I'm just back from a consumer toy brand that has its products made under contract. They want a battery floor toy, a sitting puppy for children from three up, that hops forward by itself, flaps its ears, barks and plays a tune, with a light in each ear. They plan 100,000 a year and want at least two colour schemes from one set of tools, without paint.

What they ask for:
- At least two hops a second on fresh cells, and a metre covered within 30 seconds on a hard indoor floor. It has to look like a hop, not a shuffle.
- A 4.5 V supply from ordinary cells that a family can buy, 1.8 W in play, and 4 hours of running on a set.
- It must fit their 200 mm cube gift box, wherever the moving parts have stopped, and weigh no more than 350 g with cells.
- It must meet toy standard ASTM F963. Nothing that a child can grip may come off under a 67 N pull. The cells must be out of reach without a tool, and the cover must leave no loose fastener behind.
- Children will hold the legs or ears while it runs, fold the legs by hand, and press it down and drag it backwards. It should still work afterwards.

Price: they will pay 5 US dollars ex works, without cells. They were blunt that anything above that kills the project.

The maker is a plastics moulder that assembles toys by hand. Its toolroom will accept one side slide in a mould at most. Its line has screwdrivers, soldering irons, small presses and glue, but nobody to adjust or time each toy, so parts that depend on each other's position must go together only the right way.

## Design

The hop decides everything else, so I start there. At the 350 g limit the toy weighs 3.4 N. The simplest drive would swing the hind legs from a crank. With about 17 mm of foot travel at 2.3 turns a second, the foot peaks at 8.7 mm × 2π × 2.3 = 126 mm/s, which is worth 0.8 mm of height. That is the shuffle the customer doesn't want. The energy has to be stored slowly and released at once.

So a snail cam folds the hind legs over 220 degrees of its turn, against an extension spring, and then lets them drop. The spring pulls with 10 N kicked and 17.5 N cocked over a stroke of 6.1 mm: 13.75 N × 6.1 mm is just over 80 mJ. Put wholly into 350 g, that would be 24 mm of height. Most of it goes into pushing the toy forward, and I expect 3 to 6 mm of lift, still to be tested. The legs swing 30 degrees, and the wheel's centre, 34 mm below the hip, goes 17 mm back and 2 mm down.

**Making the kick count**

A plain rubber foot would push the body back while the legs fold forward, and undo part of each hop. I put a 15 mm wheel in each hind toe, with a ratchet that lets it roll forward only. It rolls while the legs cock and locks when they kick. The ratchet has 11 teeth, so the wheel can turn back by up to π × 15 / 11 = 4.3 mm before it catches. That is a quarter of the kick at worst, and I accept it for teeth that can be moulded at this size. The pawl needs no spring: its weight drops it in, and a lobe above its pivot presses it in during the kick.

A left hub in the right leg would lock the wrong way. So each hub has a groove for a ring on its own leg's cover, at a radius of 2.5 mm on the right and 3.9 mm on the left. Over the wrong hub the cover stays 1 mm open.

**One motor for everything**

At 5 dollars there is room for one motor. A second one for the ears would add its own gears, driver and wiring. One brushed 130-size motor therefore drives a single crankshaft: cam and ear eccentric at the left end, a crank for the front legs at the right.

Cocking takes 84 mJ over 3.84 radians, or 0.022 N m; with friction I allow 0.03. The motor gives 0.8 mN m at 8,000 rpm. Three spur stages, 9:36, 10:36 and 10:40, make 57.6 to 1, so at 75 % efficiency the crank gets 0.8 × 57.6 × 0.75 = 0.035 N m at 139 rpm. A worm would save a stage, but at about 40 % it would leave 0.018 N m, which is too little. The margin is thin even so, and the hops will slow as the cells tire.

Front legs: a 4 mm crank and a link swing a 16.5 mm lever through about 29 degrees. Ears: the eccentric works a rod up through the neck to a lifter. A light spring pulls the lifter down and raises both ears, and the rod only pushes it back. If a child holds an ear down, a slot in the rod runs free.

**Children's hands**

Stalled, the motor could put 0.155 N m on the crank. A spring-loaded face clutch in the second gear should slip at 0.09 N m greased and 0.13 dry. The sound chip also cuts the motor after half a second above 0.6 A.

Folding the hind legs by hand must not load the cam. A second lever on the hip shaft meets a post on the gearbox cover 1.5 degrees past the cocked position. With 67 N at the toe, 40 mm from the hip, the post takes 67 × 40 / 19.6 = 137 N and bends at about 27 MPa, which ABS bears, as it yields at about 40. The acetal lever is weaker: beside its hub it is 3.5 mm thick and 7.6 mm wide, and bends at 137 × 15.4 × 6 / (3.5 × 7.6²) = 63 MPa. Acetal yields at about 65, so the lever needs a thicker arm. The same lever ends each kick on a soft sleeve.

**Cells, shells and wiring**

1.8 W at 4.5 V is 0.4 A, and four hours of that need 1.6 Ah. An alkaline AAA holds about 1 Ah, an AA about 2. Three AA cells lie side by side in the belly, low and almost over the wheels, because the big head already sits high. The door hooks in with a tongue and closes with one screw, which an E-clip keeps in the door.

The body splits on its middle plane, the head into front and back. Shell walls are 1.4 to 1.6 mm of ABS, tough and glossy enough without paint. Each colour is its own piece: the white face mask, for example, sits in a window of the coloured head. At 100,000 a year every plastic piece justifies its own mould. I turn undercuts into openings on the seams, and only the bell needs a slide.

Gears, levers, link and pawls are acetal; the cam is nylon, because acetal runs on it. Tyres and buffer are TPE. Crank and leg shafts run greased in moulded holes, since ball bearings would buy nothing at 139 rpm. The crankshaft is 3.5 mm hexagon bar and the leg shafts are 4 mm, of free-cutting steel, so the bar itself keys whatever is pressed on it. On all three shafts the hubs butt against each other with half-round steps, so they go home in one position only. Nobody has to time the cam. The legs have such steps too, against the levers and the bush, because on the hexagon alone they would fit in six positions.

The board sits behind the face. Pairs of 28 AWG wire come up the neck from cells and motor, and others run to the speaker and through the hollow hinge arms to the ear lamps. Each ends in a keyed plug: two pins for a lamp, three for the speaker, four for the motor and five for the cells. With two pins throughout, motor, speaker and lamps could be swapped. Now a small plug in a large socket leaves the large plug without a place. Two hooks on the battery tray hold the motor's wires and the switch's lead clear of the cam. Motor, capacitor, speaker, switch, lamps, connectors, pins and screws are bought.

**Putting it together**

The gearbox is built as a unit with both leg shafts; an arm of its case holds the shoulder shaft until the body closes. Tray, switch, tail, bell, gearbox and lifter go into the left body half, and the right half closes over them with six screws. Collar, face and ears follow, then the plugs, then the back of the head. Then the legs are pressed on over knurled shaft ends, and cells and door go in last. The legs are not meant to come off again, so the only service is changing cells.

**Check against the brief**

- Two hops a second: 2.3 by calculation, from 139 rpm on fresh cells; to be tested with front legs and ears loading the crank too.
- A hop, not a shuffle, and a metre in 30 seconds: to be tested. Even 20 mm a hop would give 1.4 m. On a floor that grips well the toy may rear, and a stud on each heel is there to catch it.
- 4.5 V: met. 1.8 W and 4 hours: to be tested.
- Flapping, lit ears: met, with 40 degrees of swing and a lamp in each. Bark and tune: not shown yet. The circuit has a chip and a speaker for them, but the sounds have to be written and their loudness measured.
- 200 mm box: met, at 165 mm high standing and about 170 with the front toes swung down, 167 long and about 176 wide with the ears lifted fully.
- 350 g: met at an estimated 295 g, and still met at my upper estimate of 330.
- ASTM F963 as a whole: to be tested.
- 67 N pull: to be tested. I estimate that an ear's arm 8.6 mm wide would yield at about 58 N on the very tip. So the arm is 11 mm wide, with an opening in the head to suit, and should bear 58 × 11 / 8.6 = 74 N there.
- Cells behind a tool, no loose fastener: met, as the screw's 4.25 mm clip can't pass the door's 2.5 mm hole.
- Holding and folding: met for ears held down, where the lifter's stroke is 7.3 mm and the rod's slot gives its pin 8 mm. Hind legs folded forward are stopped by the post, once the stop lever is thicker, but at 67 N on one toe the ABS socket round the hexagon may give, so its bearing pressure has to be worked out, and the seat lengthened if that is too high, before it is tested. Missed for front legs forced at the end of their travel: 67 N on one paw twists the shoulder shaft with 67 × 48.5 × 5.3 / 64 = 269 MPa, and it yields at about 250. Each front leg needs its own stops on the body, just past its travel, to spare shaft and socket; whether it meets them before either gives is to be tested. Their shape has to be worked out, because the chest curves away in front of the shoulder. Legs held while running rely on the clutch, to be tested, because its dry limit is close to the motor's stall; if it doesn't slip dry, it needs a lighter spring. Missed for a hard backward pull on cocked hind legs: that bears on the cam's crest, which I expect to yield at about 30 N at the toe. Crest and lever nose need steel faces, worked out for 67 N, at some cost. First samples get pulled there.
- Pressing down and dragging backwards: to be tested, above all the pawl's 2 mm ABS post. Its bending under a child's push is still to be worked out, and a steel pin must replace it if ABS is too weak.
- Colour schemes, one slide: met.
- Together only the right way: met for cam, gear, crank, levers, bush and legs by their steps, for the wheel hubs by their grooves and for the plugs by their pin counts. The two lamps' plugs can swap, harmlessly. Missed for the pawls, which also go on their posts turned over: the lobe then pulls the tip out of the ratchet, and the wheel may not lock. Each hind leg needs ribs round its pawl, with one gap for the arm and one for the lobe. The arm reaches 8.5 mm from the pivot and the lobe 5 mm, so a lobe's gap closed at 6 mm keeps a turned pawl out.
- 5 dollars: not costed, so it stays open; parts, labour and the steel faces have to be priced before any mould is ordered. The single motor, plain bearings, pressed hexagon shafts and unpainted mouldings serve it.

The model that follows has neither the front legs' stops nor the steel faces nor the ribs round the pawls nor the thicker stop lever yet, and all four hold up its release.

design.py (build123d, millimetres) builds the pieces and their assembly, and ends with product, the parts list, where each made piece names the folder of its shop programs. Part 1 of 3:

FILE: design.py
"""Hopping puppy: a battery floor toy in moulded ABS. One motor cocks and trips the sprung hind legs, swings the front legs and flaps the lit ears."""

import functools
import math

from build123d import *


# Frames. Trunk, legs and drive are drawn from the side: x forward, y up, z to the dog's right.
# The head is drawn from the front: x to the dog's left, y up its seam, z forward.
NECK_AT, NECK_TILT = (-8, 87.5), 13
SIDE = Plane.XZ.location
NECK = Pos(NECK_AT) * Rot(0, 0, -NECK_TILT)
HEAD = SIDE * NECK * Rot(0, 90, 0)

# Mouldings
WALL, LIMB_WALL, RIB = 1.6, 1.4, 1.0
SKIN_DRAFT, DRAFT, NOTCH_DRAFT = 0.03, 1, 3  # slope of the skins at their partings; degrees on bosses and ribs, and in openings
GAP = 0.1  # at seams

# Skins are blended lobes: centre x, y, z; half sizes a, b, c; turn about z; fullness (2 is an ellipsoid); blend (negative: a hollow).
TRUNK = ((-6.5, 56.5, 0, 29.5, 24.5, 29.5, 32, 2.7, 1),  # chest
         (-35.5, 49, 0, 45, 31.5, 33.5, 27, 2.6, 4),  # barrel
         (-65, 38.5, 0, 30.5, 26.5, 32, -40, 2.6, 4),  # rump
         (-9.5, 76.5, 0, 27.5, 11.5, 24.5, -10, 2.5, 3))  # withers
FACE = ((0, 38, 0, 40.5, 37, 34, 0, 2.8, 1),  # skull
        (0, 19, 0, 35, 23.5, 41, 0, 2.5, 2.5),  # jaw
        (0, 52.5, 0, 34.5, 24, 39, 0, 2.2, 2),  # brow
        (23.5, 29, 8, 15, 13, 32.5, 20, 2.2, 2.2),  # cheeks
        (0, 31, 14, 20, 11, 34, 0, 2.2, 2),  # root of the muzzle
        (0, 34.5, 20, 12, 9.5, 34.5, 0, 3.2, 2.2),  # muzzle
        (6, 27.5, 28, 10.5, 7, 22.5, 20, 2.8, 1.5),  # upper lips
        (4.5, 12.5, 18, 8, 12, 25.5, -28, 3.2, 1.5),  # chin
        (17.5, 23.5, 44, 3.5, 2.2, 4, 20, 2, -1.2))  # dimples
BACK_DEPTHS = (36, 20, 20, 20)  # of the first lobes, behind the seam
EAR = ((13.6, 2.3, 0, 9.5, 4.7, 14.5, -47, 2.2, 1),  # root
       (23.4, -11.4, 0, 21, 6, 15, -71, 2.3, 1.5),
       (30.2, -30.2, 0, 14.3, 6.8, 14.5, -54, 2.4, 1.5),
       (37.9, -37.2, 0, 9, 4.5, 14.5, -22, 2.4, 1.5))  # tip
FRONT_LEG = ((-0.5, -1.5, -4.5, 11, 13, 13, 0, 2.6, 1),  # shoulder
             (0.5, -18, 0, 10.2, 21, 9, 8, 2.7, 1.2),  # upper leg
             (4.5, -38, 0, 9.5, 18, 9, 8, 2.8, 1),  # lower leg
             (11, -46.5, 0, 13.5, 7, 14, 0, 2.8, 1.2))  # paw
FRONT_TOES = ((20.5, -45.5, 2.5, 7, 5.5, 3.5, 0, 2.3, 0.4), (17.5, -45.5, 8, 7.5, 4.5, 4, 0, 2.3, 0.4))
HIND_LEG = ((-1.5, -2.5, 0, 26.5, 17.5, 14.5, 14, 2.2, 1),  # thigh
            (-13.2, -25.5, 0, 22.5, 7.4, 17, -31.5, 2.9, 0.8),  # foot
            (-11, -20, 0, 13, 9, 12, -20, 2.6, 0.8),  # hock
            (-0.2, -30.7, 2, 9, 8.3, 6, 0, 2.4, 0.7))  # the toe that holds the wheel
HIND_TOES = ((-1.3, -30.9, 7.5, 7.5, 6.8, 3.5, 0, 2.3, 0.4), (-2.8, -30.5, 11, 6, 5.5, 3.5, 0, 2.3, 0.4))
TAIL = ((-102, 71.5, 0, 4.5, 7.5, 5.5, -15, 2, 1), (-104.5, 57.5, 0, 5, 14.5, 7.5, 0, 2, 1.5), (-98.5, 47.5, 0, 6.5, 12, 7, 43, 2, 1.5))

# Axes
SHOULDER, HIP, EAR_HINGE = (0, 48.5), (-50, 41.5), (26.6, 60.2)
FRONT_SEAM, HIND_SEAM = 30.5, 34  # from the middle plane
SHOULDER_BAND = 4.5  # the shoulder reaches this far inside the leg's seam

# Tapping screws 2.3 x 8 and their wells
SCREW_D, SCREW_L, SCREW_HEAD, SCREW_HEAD_H = 2.3, 8, 4.4, 1.9
PIVOT_SCREW_L, PIVOT_SCREW_FLANGE = 6, 6.8
DOOR_SCREW_L, DOOR_SCREW_NECK, DOOR_CLIP = 10, (1.5, 3), (4.25, 1.28, 0.4)  # an E-clip DIN 6799 on its neck keeps the screw in the door
PILOT, SCREW_HOLE, BOSS, WELL, WELL_WALL = 1.85, 2.5, 4.6, 4.8, 1.0
SEAT, SPIGOT = 2.5, 1.0  # the floor of a well, and how far the boss enters it
PEG, PEG_BOSS = 2, 4

# Trunk
TRUNK_SCREWS = {(12, 70): (17, 77), (-30, 82): (-32, 87), (-62.2, 66): (-64, 71), (-86.2, 43.5): None,  # each with the end of its tie rib
                (-7.6, 42.6): None, (-78.3, 21.2): (-83, 16.5)}  # the two that close the belly lie behind the legs
TRUNK_PILOT = 18
SHOULDER_FLAT, SHOULDER_RECESS, RECESS_AT = 25.4, (16.7, 19.9, 22.4), (-0.6, -0.7)  # floor; radii at the floor, the wall's foot and its top; centre from the pivot
HIP_FLAT, HIP_RECESS = 31.3, (26, 50, 4)  # radii at the floor and the top, and the rise
SHOULDER_WINDOW = (-1.5, 8.5, 5.4)  # centre from the pivot, and radius
BUSH, BUSH_L, BUSH_MOUTH = 10.2, 4, 0.7
DECK, NECK_HALF, NECK_WIDE, NECK_FLANGE = -5.5, 9.5, 13, (12, 1.9, 3.5)  # the neck that the head closes round
ROD_WAY = (-7.3, -1.3, 10.4)  # opening for the ear rod and the wires
TAIL_ROOT = Pos(-91.2, 47) * Rot(0, 0, -12)  # inside the rump's wall
TAIL_STEM, TAIL_WALL, TAIL_FLANGE, TAIL_RIB = (9, 2.6, 4.2), 1.9, (13, 15), 1.2  # a square tube, its upper bevels and its length; the flange's height and width
RUMP = ((-68, 42.5), 52.6)  # the round that the tail sits on
TAIL_PEGS = ((-104.3, 55.5), (-103.8, 65))
BELL_AT, BELL_R, BELL_H = (22.3, 65), 9.2, 4.4
BELL_TAB, BELL_PIN, BELL_PEG = (5.6, 2.4, 6.8), 4, 2.5
BELL_BAND, BELL_DIMPLE = (1.6, 3), -1.5
COLLAR_AT, COLLAR_R, COLLAR_BEAD, COLLAR_TOP = 4.5, 25.3, 3.1, -0.3
SWITCH = Pos(-87.9, 28.2) * Rot(0, 0, 208)  # in the rump, x out through the wall
SWITCH_L, SWITCH_W, SWITCH_H, SWITCH_LEVER, SWITCH_TRAVEL, SWITCH_PITCH = 12.7, 6.9, 8, (4, 3, 4), 4, 4.7

# Battery bay for three AA cells (IEC R6, 14.5 x 50.5 at most): x along the cells, z out through the belly
BAY_AT, BAY_TILT = (-45.3, 28.2), 13.5
BAY_FLAT = Pos(BAY_AT) * Rot(0, 0, BAY_TILT)
BAY = BAY_FLAT * Rot(90, 0, 0)
CELL_D, CELL_L, CELL_PITCH, CELL_NUB = 14.3, 50.3, 14.7, (5.1, 1.2)
BAY_L, BAY_W, BAY_ROOF, TRAY_WALL, TRAY_WAIST = 55.4, 44.4, -7.4, 1.3, -1
TRAY_RIBS, TRAY_RIB_Y, TRAY_RIB_FROM = (-12, 16), 12.4, 19
TRAY_RAIL = (2, 1.4)  # the rails along the tray's sides lie in slots of the body's ribs
DOOR_BACK, DOOR_POINT, DOOR_WIDE, DOOR_STEP, DOOR_FRONT = -28.4, -29.3, 22.4, 28.6, 39
APRON_WIDE, APRON_FRONT, APRON_POINT = 14.2, 56.1, 56.8
DOOR_SCREW, DOOR_SEAT, DOOR_RING, DOOR_SLOT = (33.3, 0), 8.6, (7.4, 11.8), (4, 12, 0.5)
DOOR_TONGUE, DOOR_TONGUE_W = ((-32.3, 5.8), (DOOR_POINT, 8), (DOOR_POINT, 9.4), (-26, 11.1), (-26, 9), (DOOR_POINT, 6.6), (-32.3, 4.4)), 10
CONTACT_T, CONTACT_W, CONTACT_H, CONTACT_TAB, TAG_OFFSET = 0.3, 10, 11.4, (3, 2.4), 2.5
DOOR_RIBS = (-18, 18)  # they hold the cells down
CELL_SPRING_D, CELL_SPRING_WIRE, CELL_SPRING_FREE = 5.5, 0.45, 8
CELL_SPRING_L = BAY_L - CELL_L - 2 * CONTACT_T
CLIPS, CLIP_Y, CLIP_H, WIRE_D = (4.5, 19), -10.5, 2, 0.9  # two hooks hold three wires down on the roof, clear of the cam
CLIP_W, CLIP_BARB = 2.4, (0.9, 0.3, 0.5)  # the barb's lead-in, back and height

# Head
HEAD_FLOOR, MASK_PROUD = 0.1, 0.3
CROWN_SCREW, JAW_SCREW, JAW_SEAT = (21.5, 67.5), (19, 8), -5.5
EYE_RING = ((6.8, 42.7), (5.2, 51), (7.8, 59.5), (18.4, 65.6), (27.6, 60.2), (31.6, 48), (29, 35.5))  # three arcs
WINDOW_DEPTHS = (18, 32, 66)  # the rings are drafted from the first to the last, and true at the second
CHEEK_LINE = ((30, 36.8), (13, 30.3), (3, 13))  # z and y of an arc
FLOOR_TONGUE = (17, 12.5)  # the floor round the neck belongs to the head front
EYE_AT = (18.9, 49.7, 32.6)
EYES = [Pos(side * EYE_AT[0], *EYE_AT[1:]) * Rot(0, side * 26, 0) * Rot(-10, 0, side * -4) for side in (1, -1)]
EYE_R, EYE_OVAL, EYE_SUNK, EYE_DOME, EYE_FLARE = 8.8, 1.3, 1.5, 1.5, 0.63
STAKE_D, STAKE_HEAD, STAKE_HOLE = 3, (6, 0.9), 3.6  # eyes and mouth have a peg that is hot-staked behind the mask; the hole passes an eye's slanted peg
BOARD_AT, BOARD_SIZE, BOARD_HOLES = (0, 28, 20), (48, 20, 1.0), ((-20, 0), (20, 0))  # behind the muzzle, facing the nape
SOCKETS = {"motor": (-15.5, -6, 4), "left lamp": (-15.5, 7, 2), "right lamp": (13.5, 7, 2), "speaker": (-7.5, 7, 3), "cells": (15.5, -6, 5)}  # middle of the pins, and their number, which tells the plugs apart
PLUG_PITCH, SOCKET_SIDES, SOCKET_H, SOCKET_FLOOR, SOCKET_WALL, SOCKET_PIN, SOCKET_HOLE, PLUG_TOP = 2, (-2.8, 1.7), 6, 1.5, 0.5, 0.5, 0.75, 8.3  # JST PH
NOSE_AT, NOSE_R, NOSE_OVAL, NOSE_SKIRT, NOSE_H = (0, 33.8, 46.5), 7.1, 0.88, 4.8, 12
MOUTH = ((0, 20.2), (7, 19.6), (14.3, 21.3), (8.8, 14.2), (3.2, 9.6), (0, 8.5))  # one half: upper lip, lower lip, chin
MOUTH_R, MOUTH_FLOOR, MOUTH_T, MOUTH_PEG = 25, 39.7, 1.8, (0, 15)
SPEAKER_AT, SPEAKER_D, SPEAKER_H, SPEAKER_SEAT, GRILLE = (0, 42), 28, 5, 31, (2.3, 3.4)  # in the back of the head
SPEAKER_LOOP = 17  # the radius of the slack in its lead, which lets it be plugged in while the head is open
EAR_ROOT, EAR_ARM_END = 5.5, ((9.8, 1.7), 4.7)  # half the arm's width; centre and radius of its end inside the ear
EAR_HUB, EAR_HUB_L, EAR_PIVOT, EAR_PIVOT_L = 8, 7.8, 5, 11.3
EAR_CORE, EAR_ARM_WALL, EAR_WIRE_WAY = (2.6, 2.2), 2.2, 262  # the hollow of the arm, its wall inside the ear, and where the lamp's wires leave the hub
EAR_NOTCH = ((0, 0), (-0.3, -4.3), (12, -6.3), (3.7, 10.5), (-3.1, 3))
EAR_SCREW, EAR_PEG = (14.4, 1.3), (29.4, -31.2)
LAMP, LAMP_D = Pos(24.2, -12.5) * Rot(0, 0, -71), 3  # its flange in the seam of the ear, x toward the tip
EAR_LEVER, EAR_LEVER_ANGLE, EAR_PIN_D = 12, 198, 3
EAR_SPRING_D, EAR_SPRING_WIRE, EAR_SPRING_FREE = 4.5, 0.35, 15  # it pulls the lifter down with 1.2 to 2 N
EAR_SPRING_SIDE, EAR_SPRING_HOOK = 5.8, 29  # to the right of the lifter, from the top of the neck to its hook
EAR_SPRING_LOOPS = (0.5, 0.9)  # how far its round loops stand off the flat bar and the flat hook

# Legs, from their pivots
SOLE = -SHOULDER[1]
LEG_STEP, LEG_RAMP = (-16, -11.5), (-17, -24)  # where the seam and the cover's face step inward
LEG_SCREWS = ((-2, -13.5), (5.5, -38.3))
HIND_SCREWS, HIND_COVER = ((10, 2), (-16, -23)), 2
HIND_BEVEL = (0.7, 0.975, (-8, -15))  # round the cover: its height, and how the outline shrinks toward the middle of the leg
HEEL_STUD, HEEL_STUD_SIZE = Pos(-25.6, -25.6) * Rot(0, 0, -42), (4, 3.2, 2.5)  # it catches the toy if it rears
WHEEL_D, TYRE_BORE, WHEEL_RIM, WHEEL_W, WHEEL_Z = 15, 10.8, 11.3, 2.8, 0.3
WHEEL_AT = (1, WHEEL_D / 2 - HIP[1])
WHEEL_SLOT = (-160, 28)  # degrees round the wheel
RATCHET, RATCHET_W = (11, 2.7, 3.6, 70), 2.2  # teeth, root, tip, and where the pawl bears
WHEEL_HOOPS, HOOP = (2.5, 3.9), (0.8, 1.5)  # a ring on each cover enters a groove in its own wheel's hub only: radii right and left; width and height
PAWL_ARM, PAWL_T, PAWL_HUB = (10.3, 125), 1.8, 5
PAWL_WEIGHT, PAWL_WEIGHT_D, PAWL_WEIGHT_T = (3.5, 65), 3, 4  # a lobe above the pawl's pivot
PIN_D, PIN_BORE, PIN_SEAT, PIN_PRESS, WHEEL_PIN_L, GEAR_PIN_L, GEAR_PIN_Z = 2, 2.1, 2.06, 1.94, 10, 20, -6

# Drive: motor, 9:36, 10:36 and 10:40 of module 0.5, crankshaft, cam, levers and links, all greased
MODULE, SHIFT, BACKLASH = 0.5, 0.35, 0.1  # the backlash comes off the teeth of the wheels
STAGES = ((9, 36), (10, 36), (10, 40))
TRAIN_WAYS = (209, 205, 170)  # from each wheel to its pinion, degrees
CRANK_OFFSET, CRANK_R, CRANK_ANGLE = (15.5, 45), 4, -57
HEX, HEX_TURN, AXLE, PRESS, TAPER_PRESS, LEG_PRESS = 3.5, 30, 4, 0.05, 0.09, 0.02  # crankshaft and leg shafts are of hexagon bar, which keys all that they carry
STEP, CRANK_JOINT, AXLE_JOINT = 1.5, 7, 3  # the hubs on a shaft butt against each other there, and a half-round step clocks them
HUB, JOURNAL, CRANK_WEB, HUB_DRAFT = 5.8, 6, 8.4, 0.6
AXLE_HUB, AXLE_BORE, LEVER_HUB, LEG_HUB, AXLE_FLANGE = 7, 7.2, 8.4, 9, 1.5
KNURL_D, KNURL_L, AXLE_CHAMFER, CRUSH_RIB = 3.8, 4.3, 0.3, 0.8  # the knurl's teeth stand 0.1 proud of this round, and hold the leg on
BOX_CASE, BOX_SPLIT, BOX_COVER, BOX_WALL, BOX_FLOOR = -5.8, 4, 13.3, 1.2, 1.5
BOX_LUG = 6.4
BOX_MOUNTS, BOX_PEG, BOX_POST, BOX_SOCKETS = ((-25.3, 46.5), (-64, 57)), (3, 4), 5.4, (28, 25.5)
CARRIER_ROOT, CARRIER_W, CARRIER_T, CARRIER_TUBE = (27, 175), 5, 1.6, (9.6, -4, 9.6)  # the arm of the case that holds the shoulder shaft until the body is closed
BOX_ROUNDS, MOTOR_CORNER = (3.4, 12.2, 11, 5), (6, 3.5, 5.9)  # the outline: round the front peg, the output gear, the other gears, the hip shaft, and the motor
MOTOR_D, MOTOR_FLATS, MOTOR_L, MOTOR_CAP, MOTOR_BOSS, MOTOR_SHAFT_L, MOTOR_TAG = 20.1, 15.1, 25, 5, (6.1, 1.6), 9, 6.6  # size 130
PINION_Z, PINION_COLLAR, PINION_W = 5.8, 0.8, 4.4
FIRST_Z, WHEEL_T, FIRST_PINION_L = 9.2, 2.2, 5  # upper face of the first gear
CLUTCH_Z, CLUTCH_D, CLUTCH_FACE, CLUTCH_PINION = 5.2, 9, 1.2, (-4, -0.4)  # upper face of the wheel; the face with the dogs; the teeth of the pinion
DOGS, DOG_RISE, DOG_TOP, DOG_FLANK, DOG_FROM = 6, 0.8, 0.6, 45, 2.4
OUTPUT_Z, OUTPUT_W = -0.9, 3
CLUTCH_SPRING_D, CLUTCH_SPRING_WIRE, CLUTCH_SPRING_FREE, CLUTCH_SPRING_L = 3.4, 0.4, 7.5, 5.8
SPINDLE_COLLAR, SPINDLE_END = (3.6, 0.6), 1.6  # the spring's force stays on the spindle, between its collar and the pinion on its knurled end
CRANK_Z, PLATE, LINK_Z, LEVER_T, PIN_END = 13.6, 3.4, 17.3, 3, 20.6
CRANK_PIN, RUN = 4.4, 0.2
SHOULDER_LEVER, SHOULDER_LEVER_Z = (16.5, 116), 14
FRONT_SOCKET, HIND_SOCKET = 2, 7  # how far the hexagons reach past the legs' seams
# The hop: a snail cam folds the hind legs against a spring and lets them go; they kick with 0.18 to 0.13 N m through 30 degrees, which is 80 mJ.
HOP, HIP_STOP, CAM_RAMP, CAM_SLACK = (-9, 21), 22.5, 220, 1.5  # degrees: kicked and cocked; the far stop; the crank's turn between them; the cam runs out below the buffer
CAM_FACE, CAM_T, CAM_FLOOR, CAM_TIP, CAM_POCKET = -9.9, 3.6, 0.9, 0.8, (1.5, 2.2)  # the pockets' rim and depth
NOSE_ANGLE, HIP_LEVER_Z, LUG_Z = 72, 14.5, 10.9  # the hip lever lies to the left, turned over; it clears cam and ear rod through the shafts' end play
HIP_LUG = (((13, 0), 1), ((13.2, -4.5), 1.6), ((16.5, -5), 1.5))  # rounds; the first rides on the cam
HOP_PEG, HOP_LIP, HOP_SPRING_Z, HOP_SEAT = (13, -22), (2, 1.4), 21.5, 1.4
HOP_SPRING_D, HOP_SPRING_WIRE, HOP_SPRING_FREE = 7.5, 0.8, 21.3  # it pulls with 10 to 17.5 N
STOP_Z, STOP_T, STOP_TIP, STOP_POST, BUFFER_D = 15.8, 3.5, 2.2, 6, 8  # the stop lever swings between a buffer and a post, which take a child's force off the crankshaft
ECCENTRIC, ECCENTRIC_D, ECCENTRIC_Z, ROD_T, ROD_W = 3.3, 12.8, -7.3, 2.4, 3.4
LIFTER_Z, LIFTER_T, LIFTER_W, LIFTER_PIN, LIFTER_FOOT, LIFTER_GUIDE = 0.6, 3, 5, 14, -10, 45
LIFTER_PIN_D, LIFTER_BAR, LIFTER_HOOK = 2.6, (40.6, 2.5), (1.8, 2)  # the hook's section, and its horn
ROD_L, ROD_KNEES, ROD_SLOT = 58.9, ((32.6, -4.6), (52.8, 4.1)), (8, 23)  # the slot's length and slant


def polar(at, length, angle):
    return (at[0] + length * math.cos(math.radians(angle)), at[1] + length * math.sin(math.radians(angle)))


def bearing(a, b):
    return math.degrees(math.atan2(b[1] - a[1], b[0] - a[0]))


def in_neck(x, y):
    return tuple((NECK * Pos(x, y)).position)[:2]


def meshed(wheel_angle, stage):
    """How a pinion stands when its wheel stands at that angle."""
    (few, many), way = STAGES[stage], TRAIN_WAYS[stage]
    return way + 180 - 180 / few - (wheel_angle - way) * many / few


def beside_stop(d):
    """The angle at the hip between the stop lever and a post that its flank touches."""
    return math.degrees(math.asin((d + LEVER_HUB) / 2 / STOP_R) - math.asin((LEVER_HUB / 2 - STOP_TIP) / STOP_R))


CENTRES = [MODULE * sum(stage) / 2 for stage in STAGES]
CRANK_AT = polar(HIP, *CRANK_OFFSET)
CLUTCH_AT = polar(CRANK_AT, CENTRES[2], TRAIN_WAYS[2])
FIRST_AT = polar(CLUTCH_AT, CENTRES[1], TRAIN_WAYS[1])
MOTOR_AT = polar(FIRST_AT, CENTRES[0], TRAIN_WAYS[0])
MOTOR = Pos(*MOTOR_AT, BOX_SPLIT) * Rot(0, 0, TRAIN_WAYS[0] - 90)
BOX_LUGS = ((CRANK_AT, 15.5, 32), (CRANK_AT, 15.5, 80), (CLUTCH_AT, 14.5, 100), (MOTOR_AT, 15.2, TRAIN_WAYS[0] - 90))
BOX_SCREWS = [polar(*lug) for lug in BOX_LUGS]
CLUTCH_ANGLE = meshed(CRANK_ANGLE, 2)
FIRST_ANGLE = meshed(CLUTCH_ANGLE, 1)
PINION_ANGLE = meshed(FIRST_ANGLE, 0)
LINK_PIN_AT, SHOULDER_PIN_AT = polar(CRANK_AT, CRANK_R, CRANK_ANGLE), polar(SHOULDER, *SHOULDER_LEVER)
LINK_ANGLE, LINK_L = bearing(LINK_PIN_AT, SHOULDER_PIN_AT), math.dist(LINK_PIN_AT, SHOULDER_PIN_AT)
HOP_PEG_AT = polar(HIP, HOP_PEG[0], NOSE_ANGLE - HOP_PEG[1])
HOP_SPRING_WAY, HOP_SPRING_L = bearing(HOP_PEG_AT, BOX_MOUNTS[0]), math.dist(HOP_PEG_AT, BOX_MOUNTS[0]) + (CRANK_PIN + BOX_PEG[0]) / 2 + HOP_SPRING_WIRE
STOP_R, BUFFER_Z = math.dist(HIP, BOX_MOUNTS[1]), STOP_Z + STOP_T + 0.3
STOP_ANGLE = bearing(HIP, BOX_MOUNTS[1]) + beside_stop(BUFFER_D) - HOP[0]
STOP_AT = polar(HIP, STOP_R, STOP_ANGLE + HIP_STOP + beside_stop(STOP_POST))
LEG_GAP = {HIP_FLAT: HIND_SEAM - HIND_COVER - 0.3 - HIP_FLAT, SHOULDER_FLAT: FRONT_SEAM - SHOULDER_BAND - SHOULDER_FLAT}
BOX_FACES = {True: (BOX_COVER, BUFFER_Z), False: (HOP_SPRING_Z + HOP_SEAT / 2, -BOX_CASE)}  # where the mounts meet the right and the left body half
LIFTER_MID = LIFTER_Z + LIFTER_T / 2
ROD_TOP = in_neck(LIFTER_MID, LIFTER_PIN)
ROD_SPAN = math.dist(CRANK_AT, ROD_TOP)
ECCENTRIC_ANGLE = bearing(CRANK_AT, ROD_TOP) - math.degrees(math.acos((ROD_SPAN ** 2 + ECCENTRIC ** 2 - ROD_L ** 2) / (2 * ROD_SPAN * ECCENTRIC)))
ROD_FOOT, ECCENTRIC_WAY = polar(CRANK_AT, ECCENTRIC, ECCENTRIC_ANGLE), ECCENTRIC_ANGLE - CRANK_ANGLE
EAR_PIN = polar((0, 0), EAR_LEVER, EAR_LEVER_ANGLE)
BAR_Y = EAR_HINGE[1] + EAR_PIN[1] + EAR_PIN_D / 2
EAR_SPRING_ENDS = (Vector(-EAR_SPRING_SIDE, NECK_FLANGE[2] - WALL - EAR_SPRING_LOOPS[0], (ROD_WAY[1] + LIFTER_Z) / 2), Vector(-EAR_SPRING_SIDE, EAR_SPRING_HOOK + EAR_SPRING_LOOPS[1], LIFTER_MID))
EAR_SPRING_L = math.dist(*EAR_SPRING_ENDS)
PAWL_AT = polar(WHEEL_AT, *PAWL_ARM)
PAWL_Z = WHEEL_Z + WHEEL_W + 0.3 + PAWL_T / 2
WHEEL_END = WHEEL_Z + WHEEL_W + RATCHET_W + RUN
ROD_Z = ECCENTRIC_Z - GAP - ROD_T
SUB, CUT_TO = Mode.SUBTRACT, Mode.INTERSECT


def level_of(lobes):
    """A measure that is negative inside the blended lobes. Each lobe runs back to the parting, so that a half leaves its mould."""
    ready = [(x, y, z, a, b, c, math.cos(math.radians(turn)), math.sin(math.radians(turn)), n, k) for x, y, z, a, b, c, turn, n, k in lobes]

    def level(px, py, pz):
        total = None
        for x, y, z, a, b, c, cos, sin, n, k in ready:
            across = math.hypot(((px - x) * cos + (py - y) * sin) / a, ((py - y) * cos - (px - x) * sin) / b)
            along = max((pz - z) / math.copysign(c, k), 0)
            own = ((across ** n + along ** n) ** (1 / n) - 1) * min(a, b)
            if total is None:
                total = own
            else:
                lead = (total - (own if k > 0 else -own)) / k
                total -= k * (max(lead, 0) + math.log1p(math.exp(-abs(lead))))
        return total + SKIN_DRAFT * pz
    return level


def meet(level, start, way, far):
    """Where a ray leaves the skin: the point."""
    for _ in range(60):
        spot = [s + far * w for s, w in zip(start, way)]
        miss = level(*spot)
        if abs(miss) < 0.002:
            break
        rise = (level(*[s + 0.01 * w for s, w in zip(spot, way)]) - miss) * 100
        far -= max(-1, min(1, miss / max(rise, 0.1)))
    return spot, far


def normal_at(level, spot):
    rise = [level(*[c + 0.2 * (k == m) for m, c in enumerate(spot)]) - level(*[c - 0.2 * (k == m) for m, c in enumerate(spot)]) for k in range(3)]
    return [r / math.hypot(*rise) for r in rise]


@functools.cache
def sections(lobes, spine, lift, steep, count, base):
    """Cross-sections of a half skin, fanned out from a spine in the parting plane; they run on past the parting."""
    level, curve, rows = level_of(lobes), Edge.make_bezier(*spine), []
    slender = curve.length / (curve.length + 30)
    for i in range(count[0]):
        u = 2 * i / (count[0] - 1) - 1
        along = (1 + math.sin(u * math.pi / 2)) / 2
        foot, ahead = curve.position_at(along), curve.tangent_at(along)
        fan, row, far = u * (1 - slender + slender * u ** 4), [], 3
        for j in range(count[1]):
            v = 2 * j / (count[1] - 1) - 1
            flat = (ahead * fan * math.sqrt(1 - 0.3 * v * v) + Vector(-ahead.Y, ahead.X) * v * math.sqrt(1 - 0.3 * fan * fan)) * 1.75
            lean = flat.length or 1e-9
            way = (flat.X * math.sin(lean) / lean, flat.Y * math.sin(lean) / lean, steep * math.cos(lean))
            spot, far = meet(level, (foot.X, foot.Y, base + lift * math.cos(lean)), way, far)
            row.append(spot)
        rows.append(row)
    for _ in range(3):  # spread the points evenly, and put them back on the skin
        for _ in range(6):
            rows = list(zip(*[[row[0], *[[(a + b + c) / 3 for a, b, c in zip(*three)] for three in zip(row, row[1:], row[2:])], row[-1]] for row in rows]))
        rows = [[meet(level, spot, normal_at(level, spot), 0)[0] for spot in row] for row in rows]
    return [[(Vector(spot), Vector(normal_at(level, spot))) for spot in row] for row in rows]


def under(rows, wall, block, near=0.05):
    """What lies in the block on the inner side of the surface through the sections, one wall in."""
    surface = Face.make_surface_from_array_of_points([[spot - normal * wall for spot, normal in row] for row in rows], tol=near, min_deg=3, max_deg=3)
    spot, normal = rows[len(rows) // 2][len(rows[0]) // 2]
    return next(s for s in block.split(surface, keep=Keep.ALL) if s.is_inside(spot - normal * (wall + 1)))


@functools.cache
def skin(lobes, spine, lift, steep, count, wall=0.0, base=0.0):
    """One half of a sculpted body, above the plane z = base. With a wall it is the room inside, which reaches a little past that plane."""
    return under(sections(lobes, spine, lift, steep, count, base), wall, Solid.make_box(400, 400, 100, Plane((-200, -200, base - 0.3 * (wall > 0)))), 0.2 if wall > 0 else 0.05)


def paired(lobes):
    """Lobes that stand off the middle, on both sides."""
    return tuple(m for l in lobes for m in ([l, (-l[0], *l[1:6], -l[6], *l[7:])] if l[0] else [l]))


BACK = tuple((l[0], l[1], 0, l[3], l[4], depth, *l[6:]) for l, depth in zip(FACE, BACK_DEPTHS))
LEG_SPINE, HOCK_SPINE, FACE_SPINE = ((0, 0), (3, -30), (1, -49), (18, -46)), ((-14, -18), (-14, -20)), ((0, 28), (0, 29))
COVER_SPINE = ((-1, -8), *LEG_SPINE[1:])
trunk_skin = functools.partial(skin, TRUNK, ((-66, 40), (-35, 45), (-5, 62)), 0, 1, (61, 45))
mask_skin = functools.partial(skin, paired(FACE), FACE_SPINE, 16, 1.7, (101, 101))
face_skin = functools.partial(skin, paired(FACE), FACE_SPINE, 16, 1.4, (71, 71))
back_skin = functools.partial(skin, paired(BACK), ((0, 34), (0, 40)), 0, 1, (45, 45))
ear_skin = functools.partial(skin, EAR, ((11.4, 3.8), (24.4, -4.2), (22.4, -35.2), (40.4, -38.2)), 7, 1, (71, 41))
tail_skin = functools.partial(skin, TAIL, ((-101.5, 74), (-108, 56), (-96, 45)), 1, 1, (51, 25))


def front_leg_skin(wall=0.0):
    return skin(FRONT_LEG + FRONT_TOES * (not wall), LEG_SPINE, 6, 1, (101, 51), wall, -SHOULDER_BAND)


def front_cover_skin(wall=0.0):
    return skin(FRONT_LEG[1:] + FRONT_TOES * (not wall), COVER_SPINE, 3, 1, (101, 51), wall)


def hind_leg_skin(wall=0.0):
    return skin(HIND_LEG + HIND_TOES * (not wall), HOCK_SPINE, -4, 0.8, (71, 71) if wall else (91, 91), wall)


@functools.cache
def belly(wall=0.0):
    """The trunk round the battery bay, in the bay's frame."""
    whole = level_of(TRUNK)
    to_trunk = Plane(BAY)

    def level(*spot):
        x, y, z = to_trunk.from_local_coords(spot)
        return whole(x, y, abs(z))
    fan = [(0, math.sin(a), math.cos(a)) for a in (math.radians(k) for k in range(-96, 97, 4))]
    rows = [[meet(level, (x, 0, -14), way, 15)[0] for way in fan] for x in range(-35, 63, 2)]
    return under([[(Vector(p), Vector(normal_at(level, p))) for p in row] for row in rows], wall, Solid.make_box(91, 90, 40, Plane((-33, -45, -10))))


def pin(at, d, z0, z1):
    return Solid.make_cylinder(d / 2, abs(z1 - z0), Plane((*at[:2], min(z0, z1))))


def post(at, d, z0, z1, draft=DRAFT):
    """A round boss or core, d across at z0 and growing toward z1."""
    return Solid.make_cone(d / 2, d / 2 + abs(z1 - z0) * math.tan(math.radians(draft)), abs(z1 - z0), Plane((*at[:2], z0), z_dir=(0, 0, z1 - z0)))


def drafted(corners, z0, z1, draft=DRAFT):
    """A prism on corners that run anticlockwise at z0; it grows toward z1, or with a negative draft it narrows."""
    grow, points = abs(z1 - z0) * math.tan(math.radians(draft)), [Vector(c) for c in corners]
    outward = [(b - a).normalized().cross(Vector(0, 0, 1)) for a, b in zip(points, points[1:] + points[:1])]
    grown = [p + (m + n) * (grow / (1 + m.dot(n))) for p, m, n in zip(points, outward[-1:] + outward, outward)]
    ends = [[p + Vector(0, 0, z) for p in ring] for ring, z in ((points, z0), (grown, z1))]
    sides = [[ends[0][k - 1], ends[0][k], ends[1][k], ends[1][k - 1]] for k in range(len(points))]
    return Solid(Shell([Face(Wire.make_polygon(ring)) for ring in ends + sides]))


def block(x0, x1, y0, y1, z0, z1, draft=DRAFT):
    return drafted([(x0, y0), (x1, y0), (x1, y1), (x0, y1)], z0, z1, draft)


def rib(a, b, z0, z1, thick=RIB, draft=DRAFT):
    return Pos(a) * Rot(0, 0, bearing(a, b)) * block(0, math.dist(a, b), -thick / 2, thick / 2, z0, z1, draft)


def across(corners, half):
    """A prism along x on corners (y, z)."""
    return Solid.extrude(Face(Wire.make_polygon([(-half, y, z) for y, z in corners])), (2 * half, 0, 0))


def hexagon(flats, z0, z1, angle=0):
    return Solid.extrude(Face(Wire.make_polygon([(*polar((0, 0), flats / math.sqrt(3), angle + 60 * k), z0) for k in range(6)])), (0, 0, z1 - z0))


def lead_in(at, d, z, way, size=0.3):
    """The chamfer at the mouth of a hole that goes on from z that way."""
    return Solid.make_cone(d / 2 + size, d / 2 - size, 2 * size, Plane((*at[:2], z), z_dir=(0, 0, way)))


def peg(at, d, z0, z1, draft=0):
    """A pin from z0 with a chamfered end at z1."""
    length = abs(z1 - z0)
    end = d / 2 - length * math.tan(math.radians(draft))
    outline = Face(Wire.make_polygon([(0, 0, 0), (d / 2, 0, 0), (end, 0, length - 0.3), (end - 0.3, 0, length), (0, 0, length)]))
    return Plane((*at[:2], z0), z_dir=(0, 0, z1 - z0)).location * Solid.revolve(outline, 360, Axis.Z)


def pilot(at, mouth, end):
    """The cored hole that a tapping screw cuts its thread in."""
    return post(at, PILOT, mouth, end, -DRAFT * 0.6)


def band(rounds, grow=0):
    """The outline round circles (centre, radius) that follow each other anticlockwise."""
    normals = [bearing(a, b) - math.degrees(math.acos((r - s) / math.dist(a, b))) for (a, r), (b, s) in zip(rounds, rounds[1:] + rounds[:1])]
    with BuildSketch(mode=Mode.PRIVATE) as outline:
        with BuildLine():
            for k, (at, r) in enumerate(rounds):
                (last, s), way, turn = rounds[k - 1], normals[k - 1], (normals[k] - normals[k - 1]) % 360
                Line(polar(last, s + grow, way), polar(at, r + grow, way))
                CenterArc(at, r + grow, way, turn)
        make_face()
    return outline.face()


def slab(face, z0, z1, draft=DRAFT):
    """A face of the plane z = 0, laid at z0 and narrowing toward z1."""
    with BuildPart() as plate:
        extrude(Pos(0, 0, z0) * (face if (z1 - z0) * face.normal_at().Z > 0 else -face), abs(z1 - z0), taper=draft)
    return plate.part


def hub(d, root, end):
    """A drafted hub on a shaft, d across at its root."""
    return post((0, 0), d, root, end, -HUB_DRAFT)


def half_step(z0, z1, angle=0):
    """Takes half of a hub's end away. The next hub has the other half, and so goes home in one position only."""
    return Rot(0, 0, angle) * block(-GAP / 2, 5, -5, 5, z0, z1, 0)


def keyed(flats, tight, ends, angle=0):
    """The seat of a hexagon shaft: it grips where it is narrowest, is drafted from there, and has a lead-in at each end."""
    corners = [polar((0, 0), (flats - TAPER_PRESS) / math.sqrt(3), angle + 60 * k) for k in range(6)]
    return [cut for end in ends for cut in (drafted(corners, tight, end, HUB_DRAFT), lead_in((0, 0), 1.1 * flats, end, tight - end))]


def socket(angle, mouth, depth):
    """A leg's seat for its shaft: a drafted hexagon with a straight crush rib on each flat, and the hole that the knurl bites into."""
    mouth -= STEP  # it begins in the leg's step
    corners = [polar((0, 0), (AXLE + LEG_PRESS) / math.sqrt(3), angle + 60 * k) for k in range(6)]
    ribs = [Rot(0, 0, angle + 30 + 60 * k) * block(AXLE / 2 - LEG_PRESS, AXLE, -CRUSH_RIB / 2, CRUSH_RIB / 2, mouth, depth, 0) for k in range(6)]
    return [drafted(corners, depth, mouth, HUB_DRAFT) - ribs, lead_in((0, 0), AXLE + 0.4, mouth, 1, 0.4), post((0, 0), KNURL_D + LEG_PRESS, depth, depth + KNURL_L + 0.5, -HUB_DRAFT)]


def leg_step(angle, mouth):
    """The half-round step on a leg's boss. The lever or bush behind it has the other half, and so the leg goes home in one position only."""
    return post((0, 0), AXLE_HUB - RUN, mouth - STEP, mouth + 0.5) - half_step(mouth - STEP - 1, mouth, angle)


def leg_boss(mouth, ways):
    """The boss round that seat, and its ribs."""
    return [post((0, 0), LEG_HUB, mouth, 20), *[rib((0, 0), polar((0, 0), 14, way), 0.5, 20) for way in ways]]


def well_tube(at, seat=SEAT, top=40):
    return post(at, WELL + 2 * WELL_WALL, seat - SEAT, top)


def well(at, seat=SEAT, top=40):
    """The room for a screw's head, its hole, and the socket for the boss that it goes into."""
    return [post(at, WELL, seat, top), pin(at, SCREW_HOLE, seat - SEAT, seat + 1), pin(at, BOSS + 0.15, seat - SEAT - 1, seat - SEAT + SPIGOT)]


def both_sides(at):
    return [(side * at[0], *at[1:]) for side in (1, -1)]


def mirrored(part):
    with BuildPart() as other:
        mirror(part, Plane.XY)
    return other.part


# ---------------------------------------------------------------- Trunk

def recesses(wall):
    """The hollows in which shoulder and thigh lie."""
    floor, foot, top = (r + wall for r in SHOULDER_RECESS)
    z = SHOULDER_FLAT - wall
    with BuildPart() as shoulder:
        with BuildSketch(Plane.XZ):
            with BuildLine():
                flat = Line((0, z), (floor - wall, z))
                TangentArc(flat @ 1, (foot, SHOULDER_FLAT + 3 - wall / 3), tangent=(1, 0))
                Polyline((foot, SHOULDER_FLAT + 3 - wall / 3), (top, 38), (0, 38), (0, z))
            make_face()
        revolve(axis=Axis.Z)
    hip = Solid.make_cone(*HIP_RECESS, Plane((*HIP, HIP_FLAT - wall)))
    return [Pos(SHOULDER) * Pos(RECESS_AT) * shoulder.part, hip]


def door_outline(gap):
    """Door and apron together, from below."""
    return [(DOOR_BACK - gap, DOOR_WIDE + gap), (DOOR_STEP + gap, DOOR_WIDE + gap), (DOOR_STEP + gap, APRON_WIDE + gap), (APRON_FRONT + gap, APRON_WIDE + gap)]


def tail_stem(grow, x0, x1, z0):
    """One half of it, or of its hollow or its opening."""
    half, bevel, lean = TAIL_STEM[0] / 2 + grow, TAIL_STEM[1] + 0.6 * grow, math.tan(math.radians(NOTCH_DRAFT))
    corners = [(lean * z0 - half, z0), (half - lean * z0, z0), (half - lean * (half - bevel), half - bevel), (half - bevel, half), (lean * half - half, half)]
    return TAIL_ROOT * Pos((x0 + x1) / 2, 0) * across(corners, (x1 - x0) / 2)


def trunk_notches():
    """Openings that cross the seam."""
    gap, lever, lean = 0.2, SWITCH_LEVER, NOTCH_DRAFT
    (back, wide), (step, _), (_, narrow), (front, _) = door_outline(gap)
    return [BAY_FLAT * block(back, step, -24, 1, wide, -1, lean), BAY_FLAT * block(step - 1, front, -24, 0.6, narrow, -1, lean),
            NECK * block(LIFTER_Z - 0.15, LIFTER_Z + LIFTER_T + 0.15, 0, 5, LIFTER_W / 2 + 0.15, -1), NECK * block(*ROD_WAY[:2], 1, 5, ROD_WAY[2], -1, lean),
            NECK * block(LIFTER_Z + 0.15, LIFTER_MID, 1, 5, EAR_SPRING_SIDE + 1.2, -1, lean),  # leaves a bar for the ear spring's hook
            tail_stem(GAP, -5, 0.5, -1),
            block(BELL_AT[0] - 7, BELL_AT[0] + 2, BELL_AT[1] - BELL_TAB[0] / 2 - GAP, BELL_AT[1] + BELL_TAB[0] / 2 + GAP, BELL_TAB[1] / 2 + GAP, -1),
            block(BELL_AT[0] - GAP, BELL_AT[0] + 3, BELL_AT[1] - 2 * BELL_R, BELL_AT[1] + BELL_R + 1, -1, 20),
            SWITCH * block(-0.5, 5, -lever[1] / 2 - 0.4, lever[1] / 2 + 0.4, (lever[0] + SWITCH_TRAVEL) / 2 + 0.4, -1, lean)]


def shoulder_window():
    x, y, r = SHOULDER_WINDOW
    return pin((SHOULDER[0] + x, SHOULDER[1] + y), 2 * r, SHOULDER_FLAT - WALL - 0.5, SHOULDER_FLAT + 1) - pin(SHOULDER, BUSH + 1.6, 0, 40)

def trunk_half(right):
    flange, low, high = NECK_FLANGE
    bell_pin = (BELL_AT[0] - BELL_PIN, BELL_AT[1])
    mounts, (rail, rail_t) = list(zip(BOX_MOUNTS, BOX_FACES[right], BOX_SOCKETS)), TRAY_RAIL
    half_w, half_l = SWITCH_W / 2 + GAP, SWITCH_L / 2 + GAP
    with BuildPart() as room:
        add(trunk_skin(WALL))
        add([NECK * block(-60, 60, DECK - WALL, 30, -1, 40), *recesses(WALL)], mode=SUB)
        add(NECK * block(WALL - NECK_HALF, NECK_HALF - WALL, DECK - 4, high - WALL, -0.3, NECK_WIDE - WALL, -DRAFT))
        add(NECK * block(ROD_WAY[1], NECK_HALF, DECK - WALL + 0.2, DECK - 0.2, 0, NECK_WIDE), mode=SUB)  # the lifter's lower guide
        add(NECK * block(LIFTER_Z - 0.15, LIFTER_Z + LIFTER_T + 0.15, DECK - 3, DECK + 1, LIFTER_W / 2 + 0.15, -0.3))
        # bearings of the leg shafts, posts for the gearbox, the bell and the screws
        add([post(SHOULDER, BUSH, SHOULDER_FLAT - BUSH_L, 30), post(HIP, BUSH, HIP_FLAT - BUSH_L, 35), *[post(at, BOX_POST + (face > BOX_COVER), face + GAP, 35) for at, face, _ in mounts]], mode=SUB)
        add([post(bell_pin, BOSS, 0, 30), rib(bell_pin, (26, bell_pin[1]), 1.5, 30)], mode=SUB)
        add([well_tube(at) if right else post(at, BOSS, -SPIGOT, 35) for at in TRUNK_SCREWS], mode=SUB)
        add([rib(at, end, 1, 35) for at, end in TRUNK_SCREWS.items() if end], mode=SUB)
        # ribs that hold the tray, the pad for the tail's flange, and the cradle of the switch
        roof = TRAY_WALL - BAY_ROOF + 0.2
        for x in TRAY_RIBS:
            side = BAY_W / 2 + TRAY_WALL + 0.45
            slot = block(x - 1, x + 1, -TRAY_WAIST - rail_t / 2 - GAP, -TRAY_WAIST + rail_t / 2 + GAP, side + rail, side - 1, NOTCH_DRAFT)
            add([BAY_FLAT * block(x - 0.7, x + 0.7, roof, roof + 2.6, TRAY_RIB_FROM, 36), BAY_FLAT * (block(x - 0.6, x + 0.6, -16, roof + 1, side, 36) - slot)], mode=SUB)
        add(TAIL_ROOT * block(-5, 0, -TAIL_FLANGE[0] / 2 - 0.5, TAIL_FLANGE[0] / 2 + 0.5, -0.5, 16), mode=SUB)
        add(TAIL_ROOT * block(GAP, TAIL_WALL, -TAIL_FLANGE[0] / 2 - GAP, TAIL_FLANGE[0] / 2 + GAP, TAIL_FLANGE[1] / 2 + RUN, -0.3))
        add([SWITCH * b for b in (block(0.2, 5, -half_w - 0.5, half_w + 0.5, -0.5, 16), block(-SWITCH_H - 1, 3, half_w + 0.1, half_w + 1.2, 0, 30), block(-SWITCH_H - 1, 3, -half_w - 1.2, -half_w - 0.1, 0, 30),
                                  block(-SWITCH_H / 2 - 0.5, -SWITCH_H / 2 + 0.5, -half_w - 0.5, half_w + 0.5, half_l, 30),
                                  block(-SWITCH_H - 1.2, -SWITCH_H - 0.2, 1.4, half_w + 0.8, 0, 30), block(-SWITCH_H - 1.2, -SWITCH_H - 0.2, -half_w - 0.8, -1.4, 0, 30))], mode=SUB)
    with BuildPart() as half:
        add(trunk_skin())
        add([NECK * block(-60, 60, DECK, 30, 0, 40), *recesses(0)], mode=SUB)
        add(NECK * drafted([(-NECK_HALF, DECK - 1), (NECK_HALF, DECK - 1), (NECK_HALF, low), (flange, low), (flange, high), (-flange, high), (-flange, low), (-NECK_HALF, low)], 0, NECK_WIDE, -DRAFT))
        add(room.part, mode=SUB)
        add(trunk_notches(), mode=SUB)
        add([cut for at, flat in ((SHOULDER, SHOULDER_FLAT), (HIP, HIP_FLAT)) for cut in (pin(at, AXLE_BORE, flat - BUSH_L, 35), lead_in(at, AXLE_BORE, flat - BUSH_L, 1, BUSH_MOUTH))], mode=SUB)
        add(shoulder_window(), mode=SUB)
        add([cut for at, face, end in mounts for cut in (post(at, BOX_PEG[0] + 0.15, face, end, -HUB_DRAFT), lead_in(at, BOX_PEG[0] + 0.1, face + GAP, 1, 0.5))], mode=SUB)
        if right:
            add([*[cut for at in TRUNK_SCREWS for cut in well(at)], pin(bell_pin, BELL_PEG + 0.15, 0, 6)], mode=SUB)
        else:
            add([peg(bell_pin, BELL_PEG, 2, -BELL_TAB[1] / 2 - 2.5), *[peg(at, BOSS, 0.2, -SPIGOT) for at in TRUNK_SCREWS]])
            add([pilot(at, -SPIGOT, TRUNK_PILOT - SPIGOT) for at in TRUNK_SCREWS], mode=SUB)
    return half.part


def make_right_body_half():
    return trunk_half(True)


def make_left_body_half():
    return mirrored(trunk_half(False))


def make_left_collar_half():
    """In the head's frame."""
    low, bead = COLLAR_TOP - COLLAR_BEAD, COLLAR_BEAD
    with BuildPart() as collar:
        with BuildSketch(Plane.XY.offset(COLLAR_AT)):
            with BuildLine():
                Polyline((COLLAR_R, COLLAR_TOP), (0, COLLAR_TOP), (0, COLLAR_TOP - LIMB_WALL), (COLLAR_R - 0.2, COLLAR_TOP - LIMB_WALL), (COLLAR_R + 0.8, DECK), (COLLAR_R + math.sqrt(bead ** 2 - (low - DECK) ** 2), DECK))
                ThreePointArc((COLLAR_R + math.sqrt(bead ** 2 - (low - DECK) ** 2), DECK), (COLLAR_R + bead, low), (COLLAR_R, COLLAR_TOP))
            make_face()
        revolve(axis=Axis((0, 0, COLLAR_AT), (0, 1, 0)))
        add(block(-40, GAP / 2, -10, 10, -40, 40, 0), mode=SUB)
        Box(2 * (NECK_WIDE + GAP), 20, 2 * (NECK_HALF + GAP), mode=SUB)
    return collar.part


def make_right_collar_half():
    with BuildPart() as collar:
        mirror(make_left_collar_half(), Plane.YZ)
    return collar.part


def dome_height(r):
    return BELL_H * math.sqrt(1 - (r / BELL_R) ** 2)


def make_bell():
    """z points out of the chest."""
    tall, thick, long = BELL_TAB
    with BuildPart() as bell:
        with BuildSketch(Plane.XZ):
            Ellipse(BELL_R, BELL_H)
            Ellipse(BELL_R - LIMB_WALL, BELL_H - 1.9, mode=SUB)
            Rectangle(BELL_R + 1, BELL_H + 1, align=(Align.MIN, Align.MIN), mode=CUT_TO)
        revolve(axis=Axis.Z)
        for y in BELL_BAND:  # two beads across it
            half, high = math.sqrt(BELL_R ** 2 - y * y), dome_height(y)
            with BuildSketch(Plane.XZ.offset(-y)):
                Ellipse(half + 0.35, high + 0.35)
                Ellipse(half - 0.6, high - 0.6, mode=SUB)
                Rectangle(3 * half, 2 * high, align=(Align.CENTER, Align.MIN), mode=CUT_TO)
            extrude(amount=0.45, both=True)
        with Locations((0, BELL_DIMPLE, dome_height(BELL_DIMPLE) + 1.6)):
            Sphere(2.3, rotation=(90, 0, 0), mode=SUB)
        with BuildSketch(Plane.YZ):  # the slit
            Ellipse(BELL_R + 1, BELL_H + 1)
            Ellipse(BELL_R - 0.3, BELL_H - 0.35, mode=SUB)
            with Locations((BELL_DIMPLE, 1.5)):
                Rectangle(BELL_R, BELL_H, align=(Align.MAX, Align.MIN), mode=CUT_TO)
        extrude(amount=0.5, both=True, mode=SUB)
        add(block(-thick / 2 + 0.1, thick / 2 - 0.1, -tall / 2 + 0.1, tall / 2 - 0.1, -long, BELL_H - 1.3))
        with Locations(Location((0, 0, -BELL_PIN), (0, 90, 0))):
            Cylinder((BELL_PEG + 0.15) / 2, 2 * thick, mode=SUB)
    return bell.part


def tail_half(pegs):
    """Its stem is a square tube that runs on inside it as two ribs; the flange lies behind the rump's wall."""
    (side, _, long), (tall, wide) = TAIL_STEM, TAIL_FLANGE
    ribs = (side + TAIL_RIB) / 2 - TAIL_WALL + GAP
    with BuildPart() as room:
        add(tail_skin(LIMB_WALL))
        add([post(RUMP[0], RUMP[1] + 2 * LIMB_WALL, -1, 12), *[post(at, PEG_BOSS + GAP, 0, 12) for at in TAIL_PEGS]], mode=SUB)
        add([TAIL_ROOT * rib((0, y), (-reach, y), 0, 12, TAIL_RIB) for y, reach in ((-ribs, 18), (ribs, 13.5))], mode=SUB)
    with BuildPart() as half:
        add(tail_skin())
        add([post(*RUMP, -1, 12), room.part], mode=SUB)
        add([tail_stem(0, -long, 0.5, 0), TAIL_ROOT * block(GAP, GAP + TAIL_WALL, -tall / 2, tall / 2, 0, wide / 2, -DRAFT)])
        add(tail_stem(-TAIL_WALL, -2 * long, GAP, -1), mode=SUB)
        if pegs:
            add([peg(at, PEG, 0, -2.5) for at in TAIL_PEGS])
        else:
            add([post(at, PEG + 0.15, 0, 4.5, -DRAFT) for at in TAIL_PEGS], mode=SUB)
    return half.part


def make_right_tail_half():
    return tail_half(False)


def make_left_tail_half():
    return mirrored(tail_half(True))


# ---------------------------------------------------------------- Battery bay

def contact_slots():
    """Where the contacts' tails pass the roof: x, y."""
    x = BAY_L / 2 - 0.5
    return [(side * x, side * y) for side in (1, -1) for y in (-CELL_PITCH - TAG_OFFSET, 0, CELL_PITCH)]


def clip_window(u):
    """The room under a hook: the wires go in from the side, past its barb. It is moulded through the roof."""
    (lead, back, high), under = CLIP_BARB, BAY_ROOF - TRAY_WALL - WIRE_D - RUN
    left, right = (CLIP_Y + side * (3 * WIRE_D + RUN) / 2 for side in (-1, 1))
    room = block(-CLIP_W / 2 - GAP, CLIP_W / 2 + GAP, left - back - lead, right, under, BAY_ROOF + GAP, NOTCH_DRAFT)
    return Pos(u, 0) * (room - across([(left - back - lead, under), (left, under), (left - back, under + high)], CLIP_W))


def make_battery_tray():
    x, y, top = BAY_L / 2, BAY_W / 2, BAY_ROOF - TRAY_WALL
    rails = [rib((x + 1, v), (APRON_FRONT - 3, v), TRAY_WAIST - 0.3, 16, 1.4) for v in (-TRAY_RIB_Y, TRAY_RIB_Y)]
    with BuildPart() as apron:
        add(belly())
        add(drafted([(DOOR_FRONT + GAP, -APRON_WIDE), (APRON_FRONT, -APRON_WIDE), (APRON_POINT, 0), (APRON_FRONT, APRON_WIDE), (DOOR_FRONT + GAP, APRON_WIDE)], -4, 20, 0), mode=CUT_TO)
        add(belly(WALL), mode=SUB)
    with BuildPart() as roots:
        add(rails)
        add(block(DOOR_FRONT + 0.4, 70, -20, 20, -5, 20, 0), mode=CUT_TO)
        add(belly(WALL / 2), mode=CUT_TO)
    with BuildPart() as tray:
        for end, arms, boss in ((top, TRAY_WAIST - 0.3, DOOR_SEAT - DOOR_SCREW_L - 2), (20, 16, DOOR_SEAT - WALL - DOOR_CLIP[2])):  # drafted both ways from its waist
            add([block(-x - TRAY_WALL - 0.2, x + TRAY_WALL + 0.2, -y - TRAY_WALL - 0.2, y + TRAY_WALL + 0.2, TRAY_WAIST, end, -DRAFT), post(DOOR_SCREW, BOSS + 0.2, TRAY_WAIST, boss, -DRAFT)])
            add([rib((x + 1, 0), DOOR_SCREW, TRAY_WAIST, boss, 1.6, -DRAFT), *[rib((x + 1, v), (DOOR_FRONT + 2, v), TRAY_WAIST, arms, 1.2, -DRAFT) for v in (-TRAY_RIB_Y, TRAY_RIB_Y)]])
        add(block(-x, x, -y, y, BAY_ROOF, 21), mode=SUB)
        add(belly(WALL + 0.3), mode=CUT_TO)
        add([rib((2 - x, v), (x - 2, v), BAY_ROOF + 4.8, BAY_ROOF - 0.5) for v in (-CELL_PITCH / 2, CELL_PITCH / 2)])
        add([rib((u - CLIP_W / 2, CLIP_Y), (u + CLIP_W / 2, CLIP_Y), top - CLIP_H, top + 0.3, 3 * WIRE_D + RUN + 2 * RIB) for u in CLIPS])
        add([clip_window(u) for u in CLIPS], mode=SUB)
        add([block(TRAY_RIBS[0] - 4, TRAY_RIBS[1] + 4, -y - TRAY_WALL - 0.2 - TRAY_RAIL[0], y + TRAY_WALL + 0.2 + TRAY_RAIL[0], TRAY_WAIST, TRAY_WAIST + way * TRAY_RAIL[1] / 2, -DRAFT)
             - block(-x, x, -y - 0.5, y + 0.5, -5, 5, 0) for way in (1, -1)])
        add(roots.part)
        add(apron.part)
        add(block(-x - 3, -x + 1, -DOOR_TONGUE_W / 2 - 0.3, DOOR_TONGUE_W / 2 + 0.3, DOOR_TONGUE[-1][1] - 0.3, 20), mode=SUB)
        with Locations(*[(u, v, BAY_ROOF) for u, v in contact_slots()]):
            Box(1, CONTACT_TAB[0] + GAP, 2 * TRAY_WALL, align=(Align.CENTER, Align.CENTER, Align.MAX), mode=SUB)
        add(pilot(DOOR_SCREW, DOOR_SEAT - WALL, DOOR_SEAT - DOOR_SCREW_L - 0.7), mode=SUB)
    return tray.part


def make_battery_door():
    (back, wide), (step, _), (_, narrow), _ = door_outline(0)
    with BuildPart() as slot:  # the shallow slot across the screw's ring
        add(block(DOOR_SCREW[0] - DOOR_SLOT[0] / 2, DOOR_SCREW[0] + DOOR_SLOT[0] / 2, -DOOR_SLOT[1] / 2, DOOR_SLOT[1] / 2, 5, 15, 0))
        add(belly(DOOR_SLOT[2]), mode=SUB)
    with BuildPart() as door:
        with BuildSketch(Plane.XY.offset(-4)):
            Polygon((back, -wide), (step, -wide), (step, -narrow), (DOOR_FRONT - GAP, -narrow), (DOOR_FRONT - GAP, narrow), (step, narrow), (step, wide), (back, wide),
                    (DOOR_POINT, DOOR_TONGUE_W / 2 + 1), (DOOR_POINT, -DOOR_TONGUE_W / 2 - 1), align=None)
        extrude(amount=24)
        add(belly(), mode=CUT_TO)
        add([belly(WALL) - [rib((x, -wide + 3), (x, wide - 3), CELL_D / 2 + 0.2, 20) for x in DOOR_RIBS], slot.part], mode=SUB)
        add([pin(DOOR_SCREW, DOOR_RING[0], DOOR_SEAT - WALL, DOOR_RING[1]), Rot(0, 0, -90) * across(DOOR_TONGUE, DOOR_TONGUE_W / 2)])
        add([pin(DOOR_SCREW, WELL, DOOR_SEAT, 15), pin(DOOR_SCREW, SCREW_HOLE, 0, 15)], mode=SUB)
    return door.part


def contact(spread, tabs):
    """A plate of strip; y points to the door, from the tray's roof. Its tabs pass the roof and are folded over it"""
    wide, fold = CONTACT_TAB
    with BuildPart() as plate:
        with BuildSketch():
            RectangleRounded(CONTACT_W + spread, CONTACT_H, 1, align=(Align.CENTER, Align.MIN))
        extrude(amount=CONTACT_T)
        for x in tabs:
            add(Pos(x, 0) * across([(0, 0), (0, CONTACT_T), (-TRAY_WALL - CONTACT_T, CONTACT_T), (-TRAY_WALL - CONTACT_T, -fold), (-TRAY_WALL, -fold), (-TRAY_WALL, 0)], wide / 2))
    return plate.part


END_TABS, BRIDGE_TABS = (TAG_OFFSET,), (-CELL_PITCH / 2, CELL_PITCH / 2)


def make_end_contact():
    return contact(0, END_TABS)


def make_bridge_contact():
    return contact(CELL_PITCH, BRIDGE_TABS)


def coil(outer, wire, length):
    with BuildPart() as spring:
        with BuildSketch():
            Circle(outer / 2)
            Circle(outer / 2 - wire, mode=SUB)
        extrude(amount=length)
    return spring.part


def make_cell_spring():
    return coil(CELL_SPRING_D, CELL_SPRING_WIRE, CELL_SPRING_L)


# ---------------------------------------------------------------- Head

def below_floor(wall=0.0):
    return block(-60, 60, -20, HEAD_FLOOR + wall, -0.5, 60)


def head_notches():
    """The openings for the neck and the two ears."""
    ear = [Pos(EAR_HINGE) * drafted(EAR_NOTCH, EAR_ROOT + 0.3, -1, NOTCH_DRAFT)]
    return [block(-NECK_WIDE - GAP, NECK_WIDE + GAP, -1, WALL + 1, NECK_HALF + GAP, -1, NOTCH_DRAFT), *ear, *[cut.mirror(Plane.YZ) for cut in ear]]


@functools.cache
def face_window(gap=0.0):
    """What the mask takes of the head's front: both eye rings, and the cheeks down to the chin."""
    (low, level, top), (wide, deep) = WINDOW_DEPTHS, FLOOR_TONGUE
    with BuildPart() as window:
        for z in (low, top):
            grow = (z - level) * math.tan(math.radians(NOTCH_DRAFT)) - gap
            ring = [(EYE_RING[0][0] - 1.8 * grow, EYE_RING[0][1] + grow), *[polar(at, grow, bearing(EYE_AT, at)) for at in EYE_RING[1:]]]
            with BuildSketch(Plane.XY.offset(z)):
                with BuildLine():
                    for k in (0, 2, 4):
                        ThreePointArc(*ring[k:k + 3])
                    mirror(about=Plane.YZ)
                    Line(*both_sides(ring[0]))
                    Polyline(ring[-1], *both_sides((ring[-1][0] - 4, 30)), both_sides(ring[-1])[1])
                make_face()
        loft(ruled=True)
        with BuildSketch(Plane.ZY):
            with BuildLine():
                ThreePointArc(*CHEEK_LINE)
                Polyline(CHEEK_LINE[-1], (CHEEK_LINE[-1][0], -12), (top, -12), (top, CHEEK_LINE[0][1] + 2), CHEEK_LINE[0])
            make_face()
            if gap:
                offset(amount=-gap, kind=Kind.INTERSECTION)
        extrude(amount=70, both=True)
        add(block(-wide - gap, wide + gap, -20, WALL + 1.5, deep + gap, -1, NOTCH_DRAFT), mode=SUB)
    return window.part
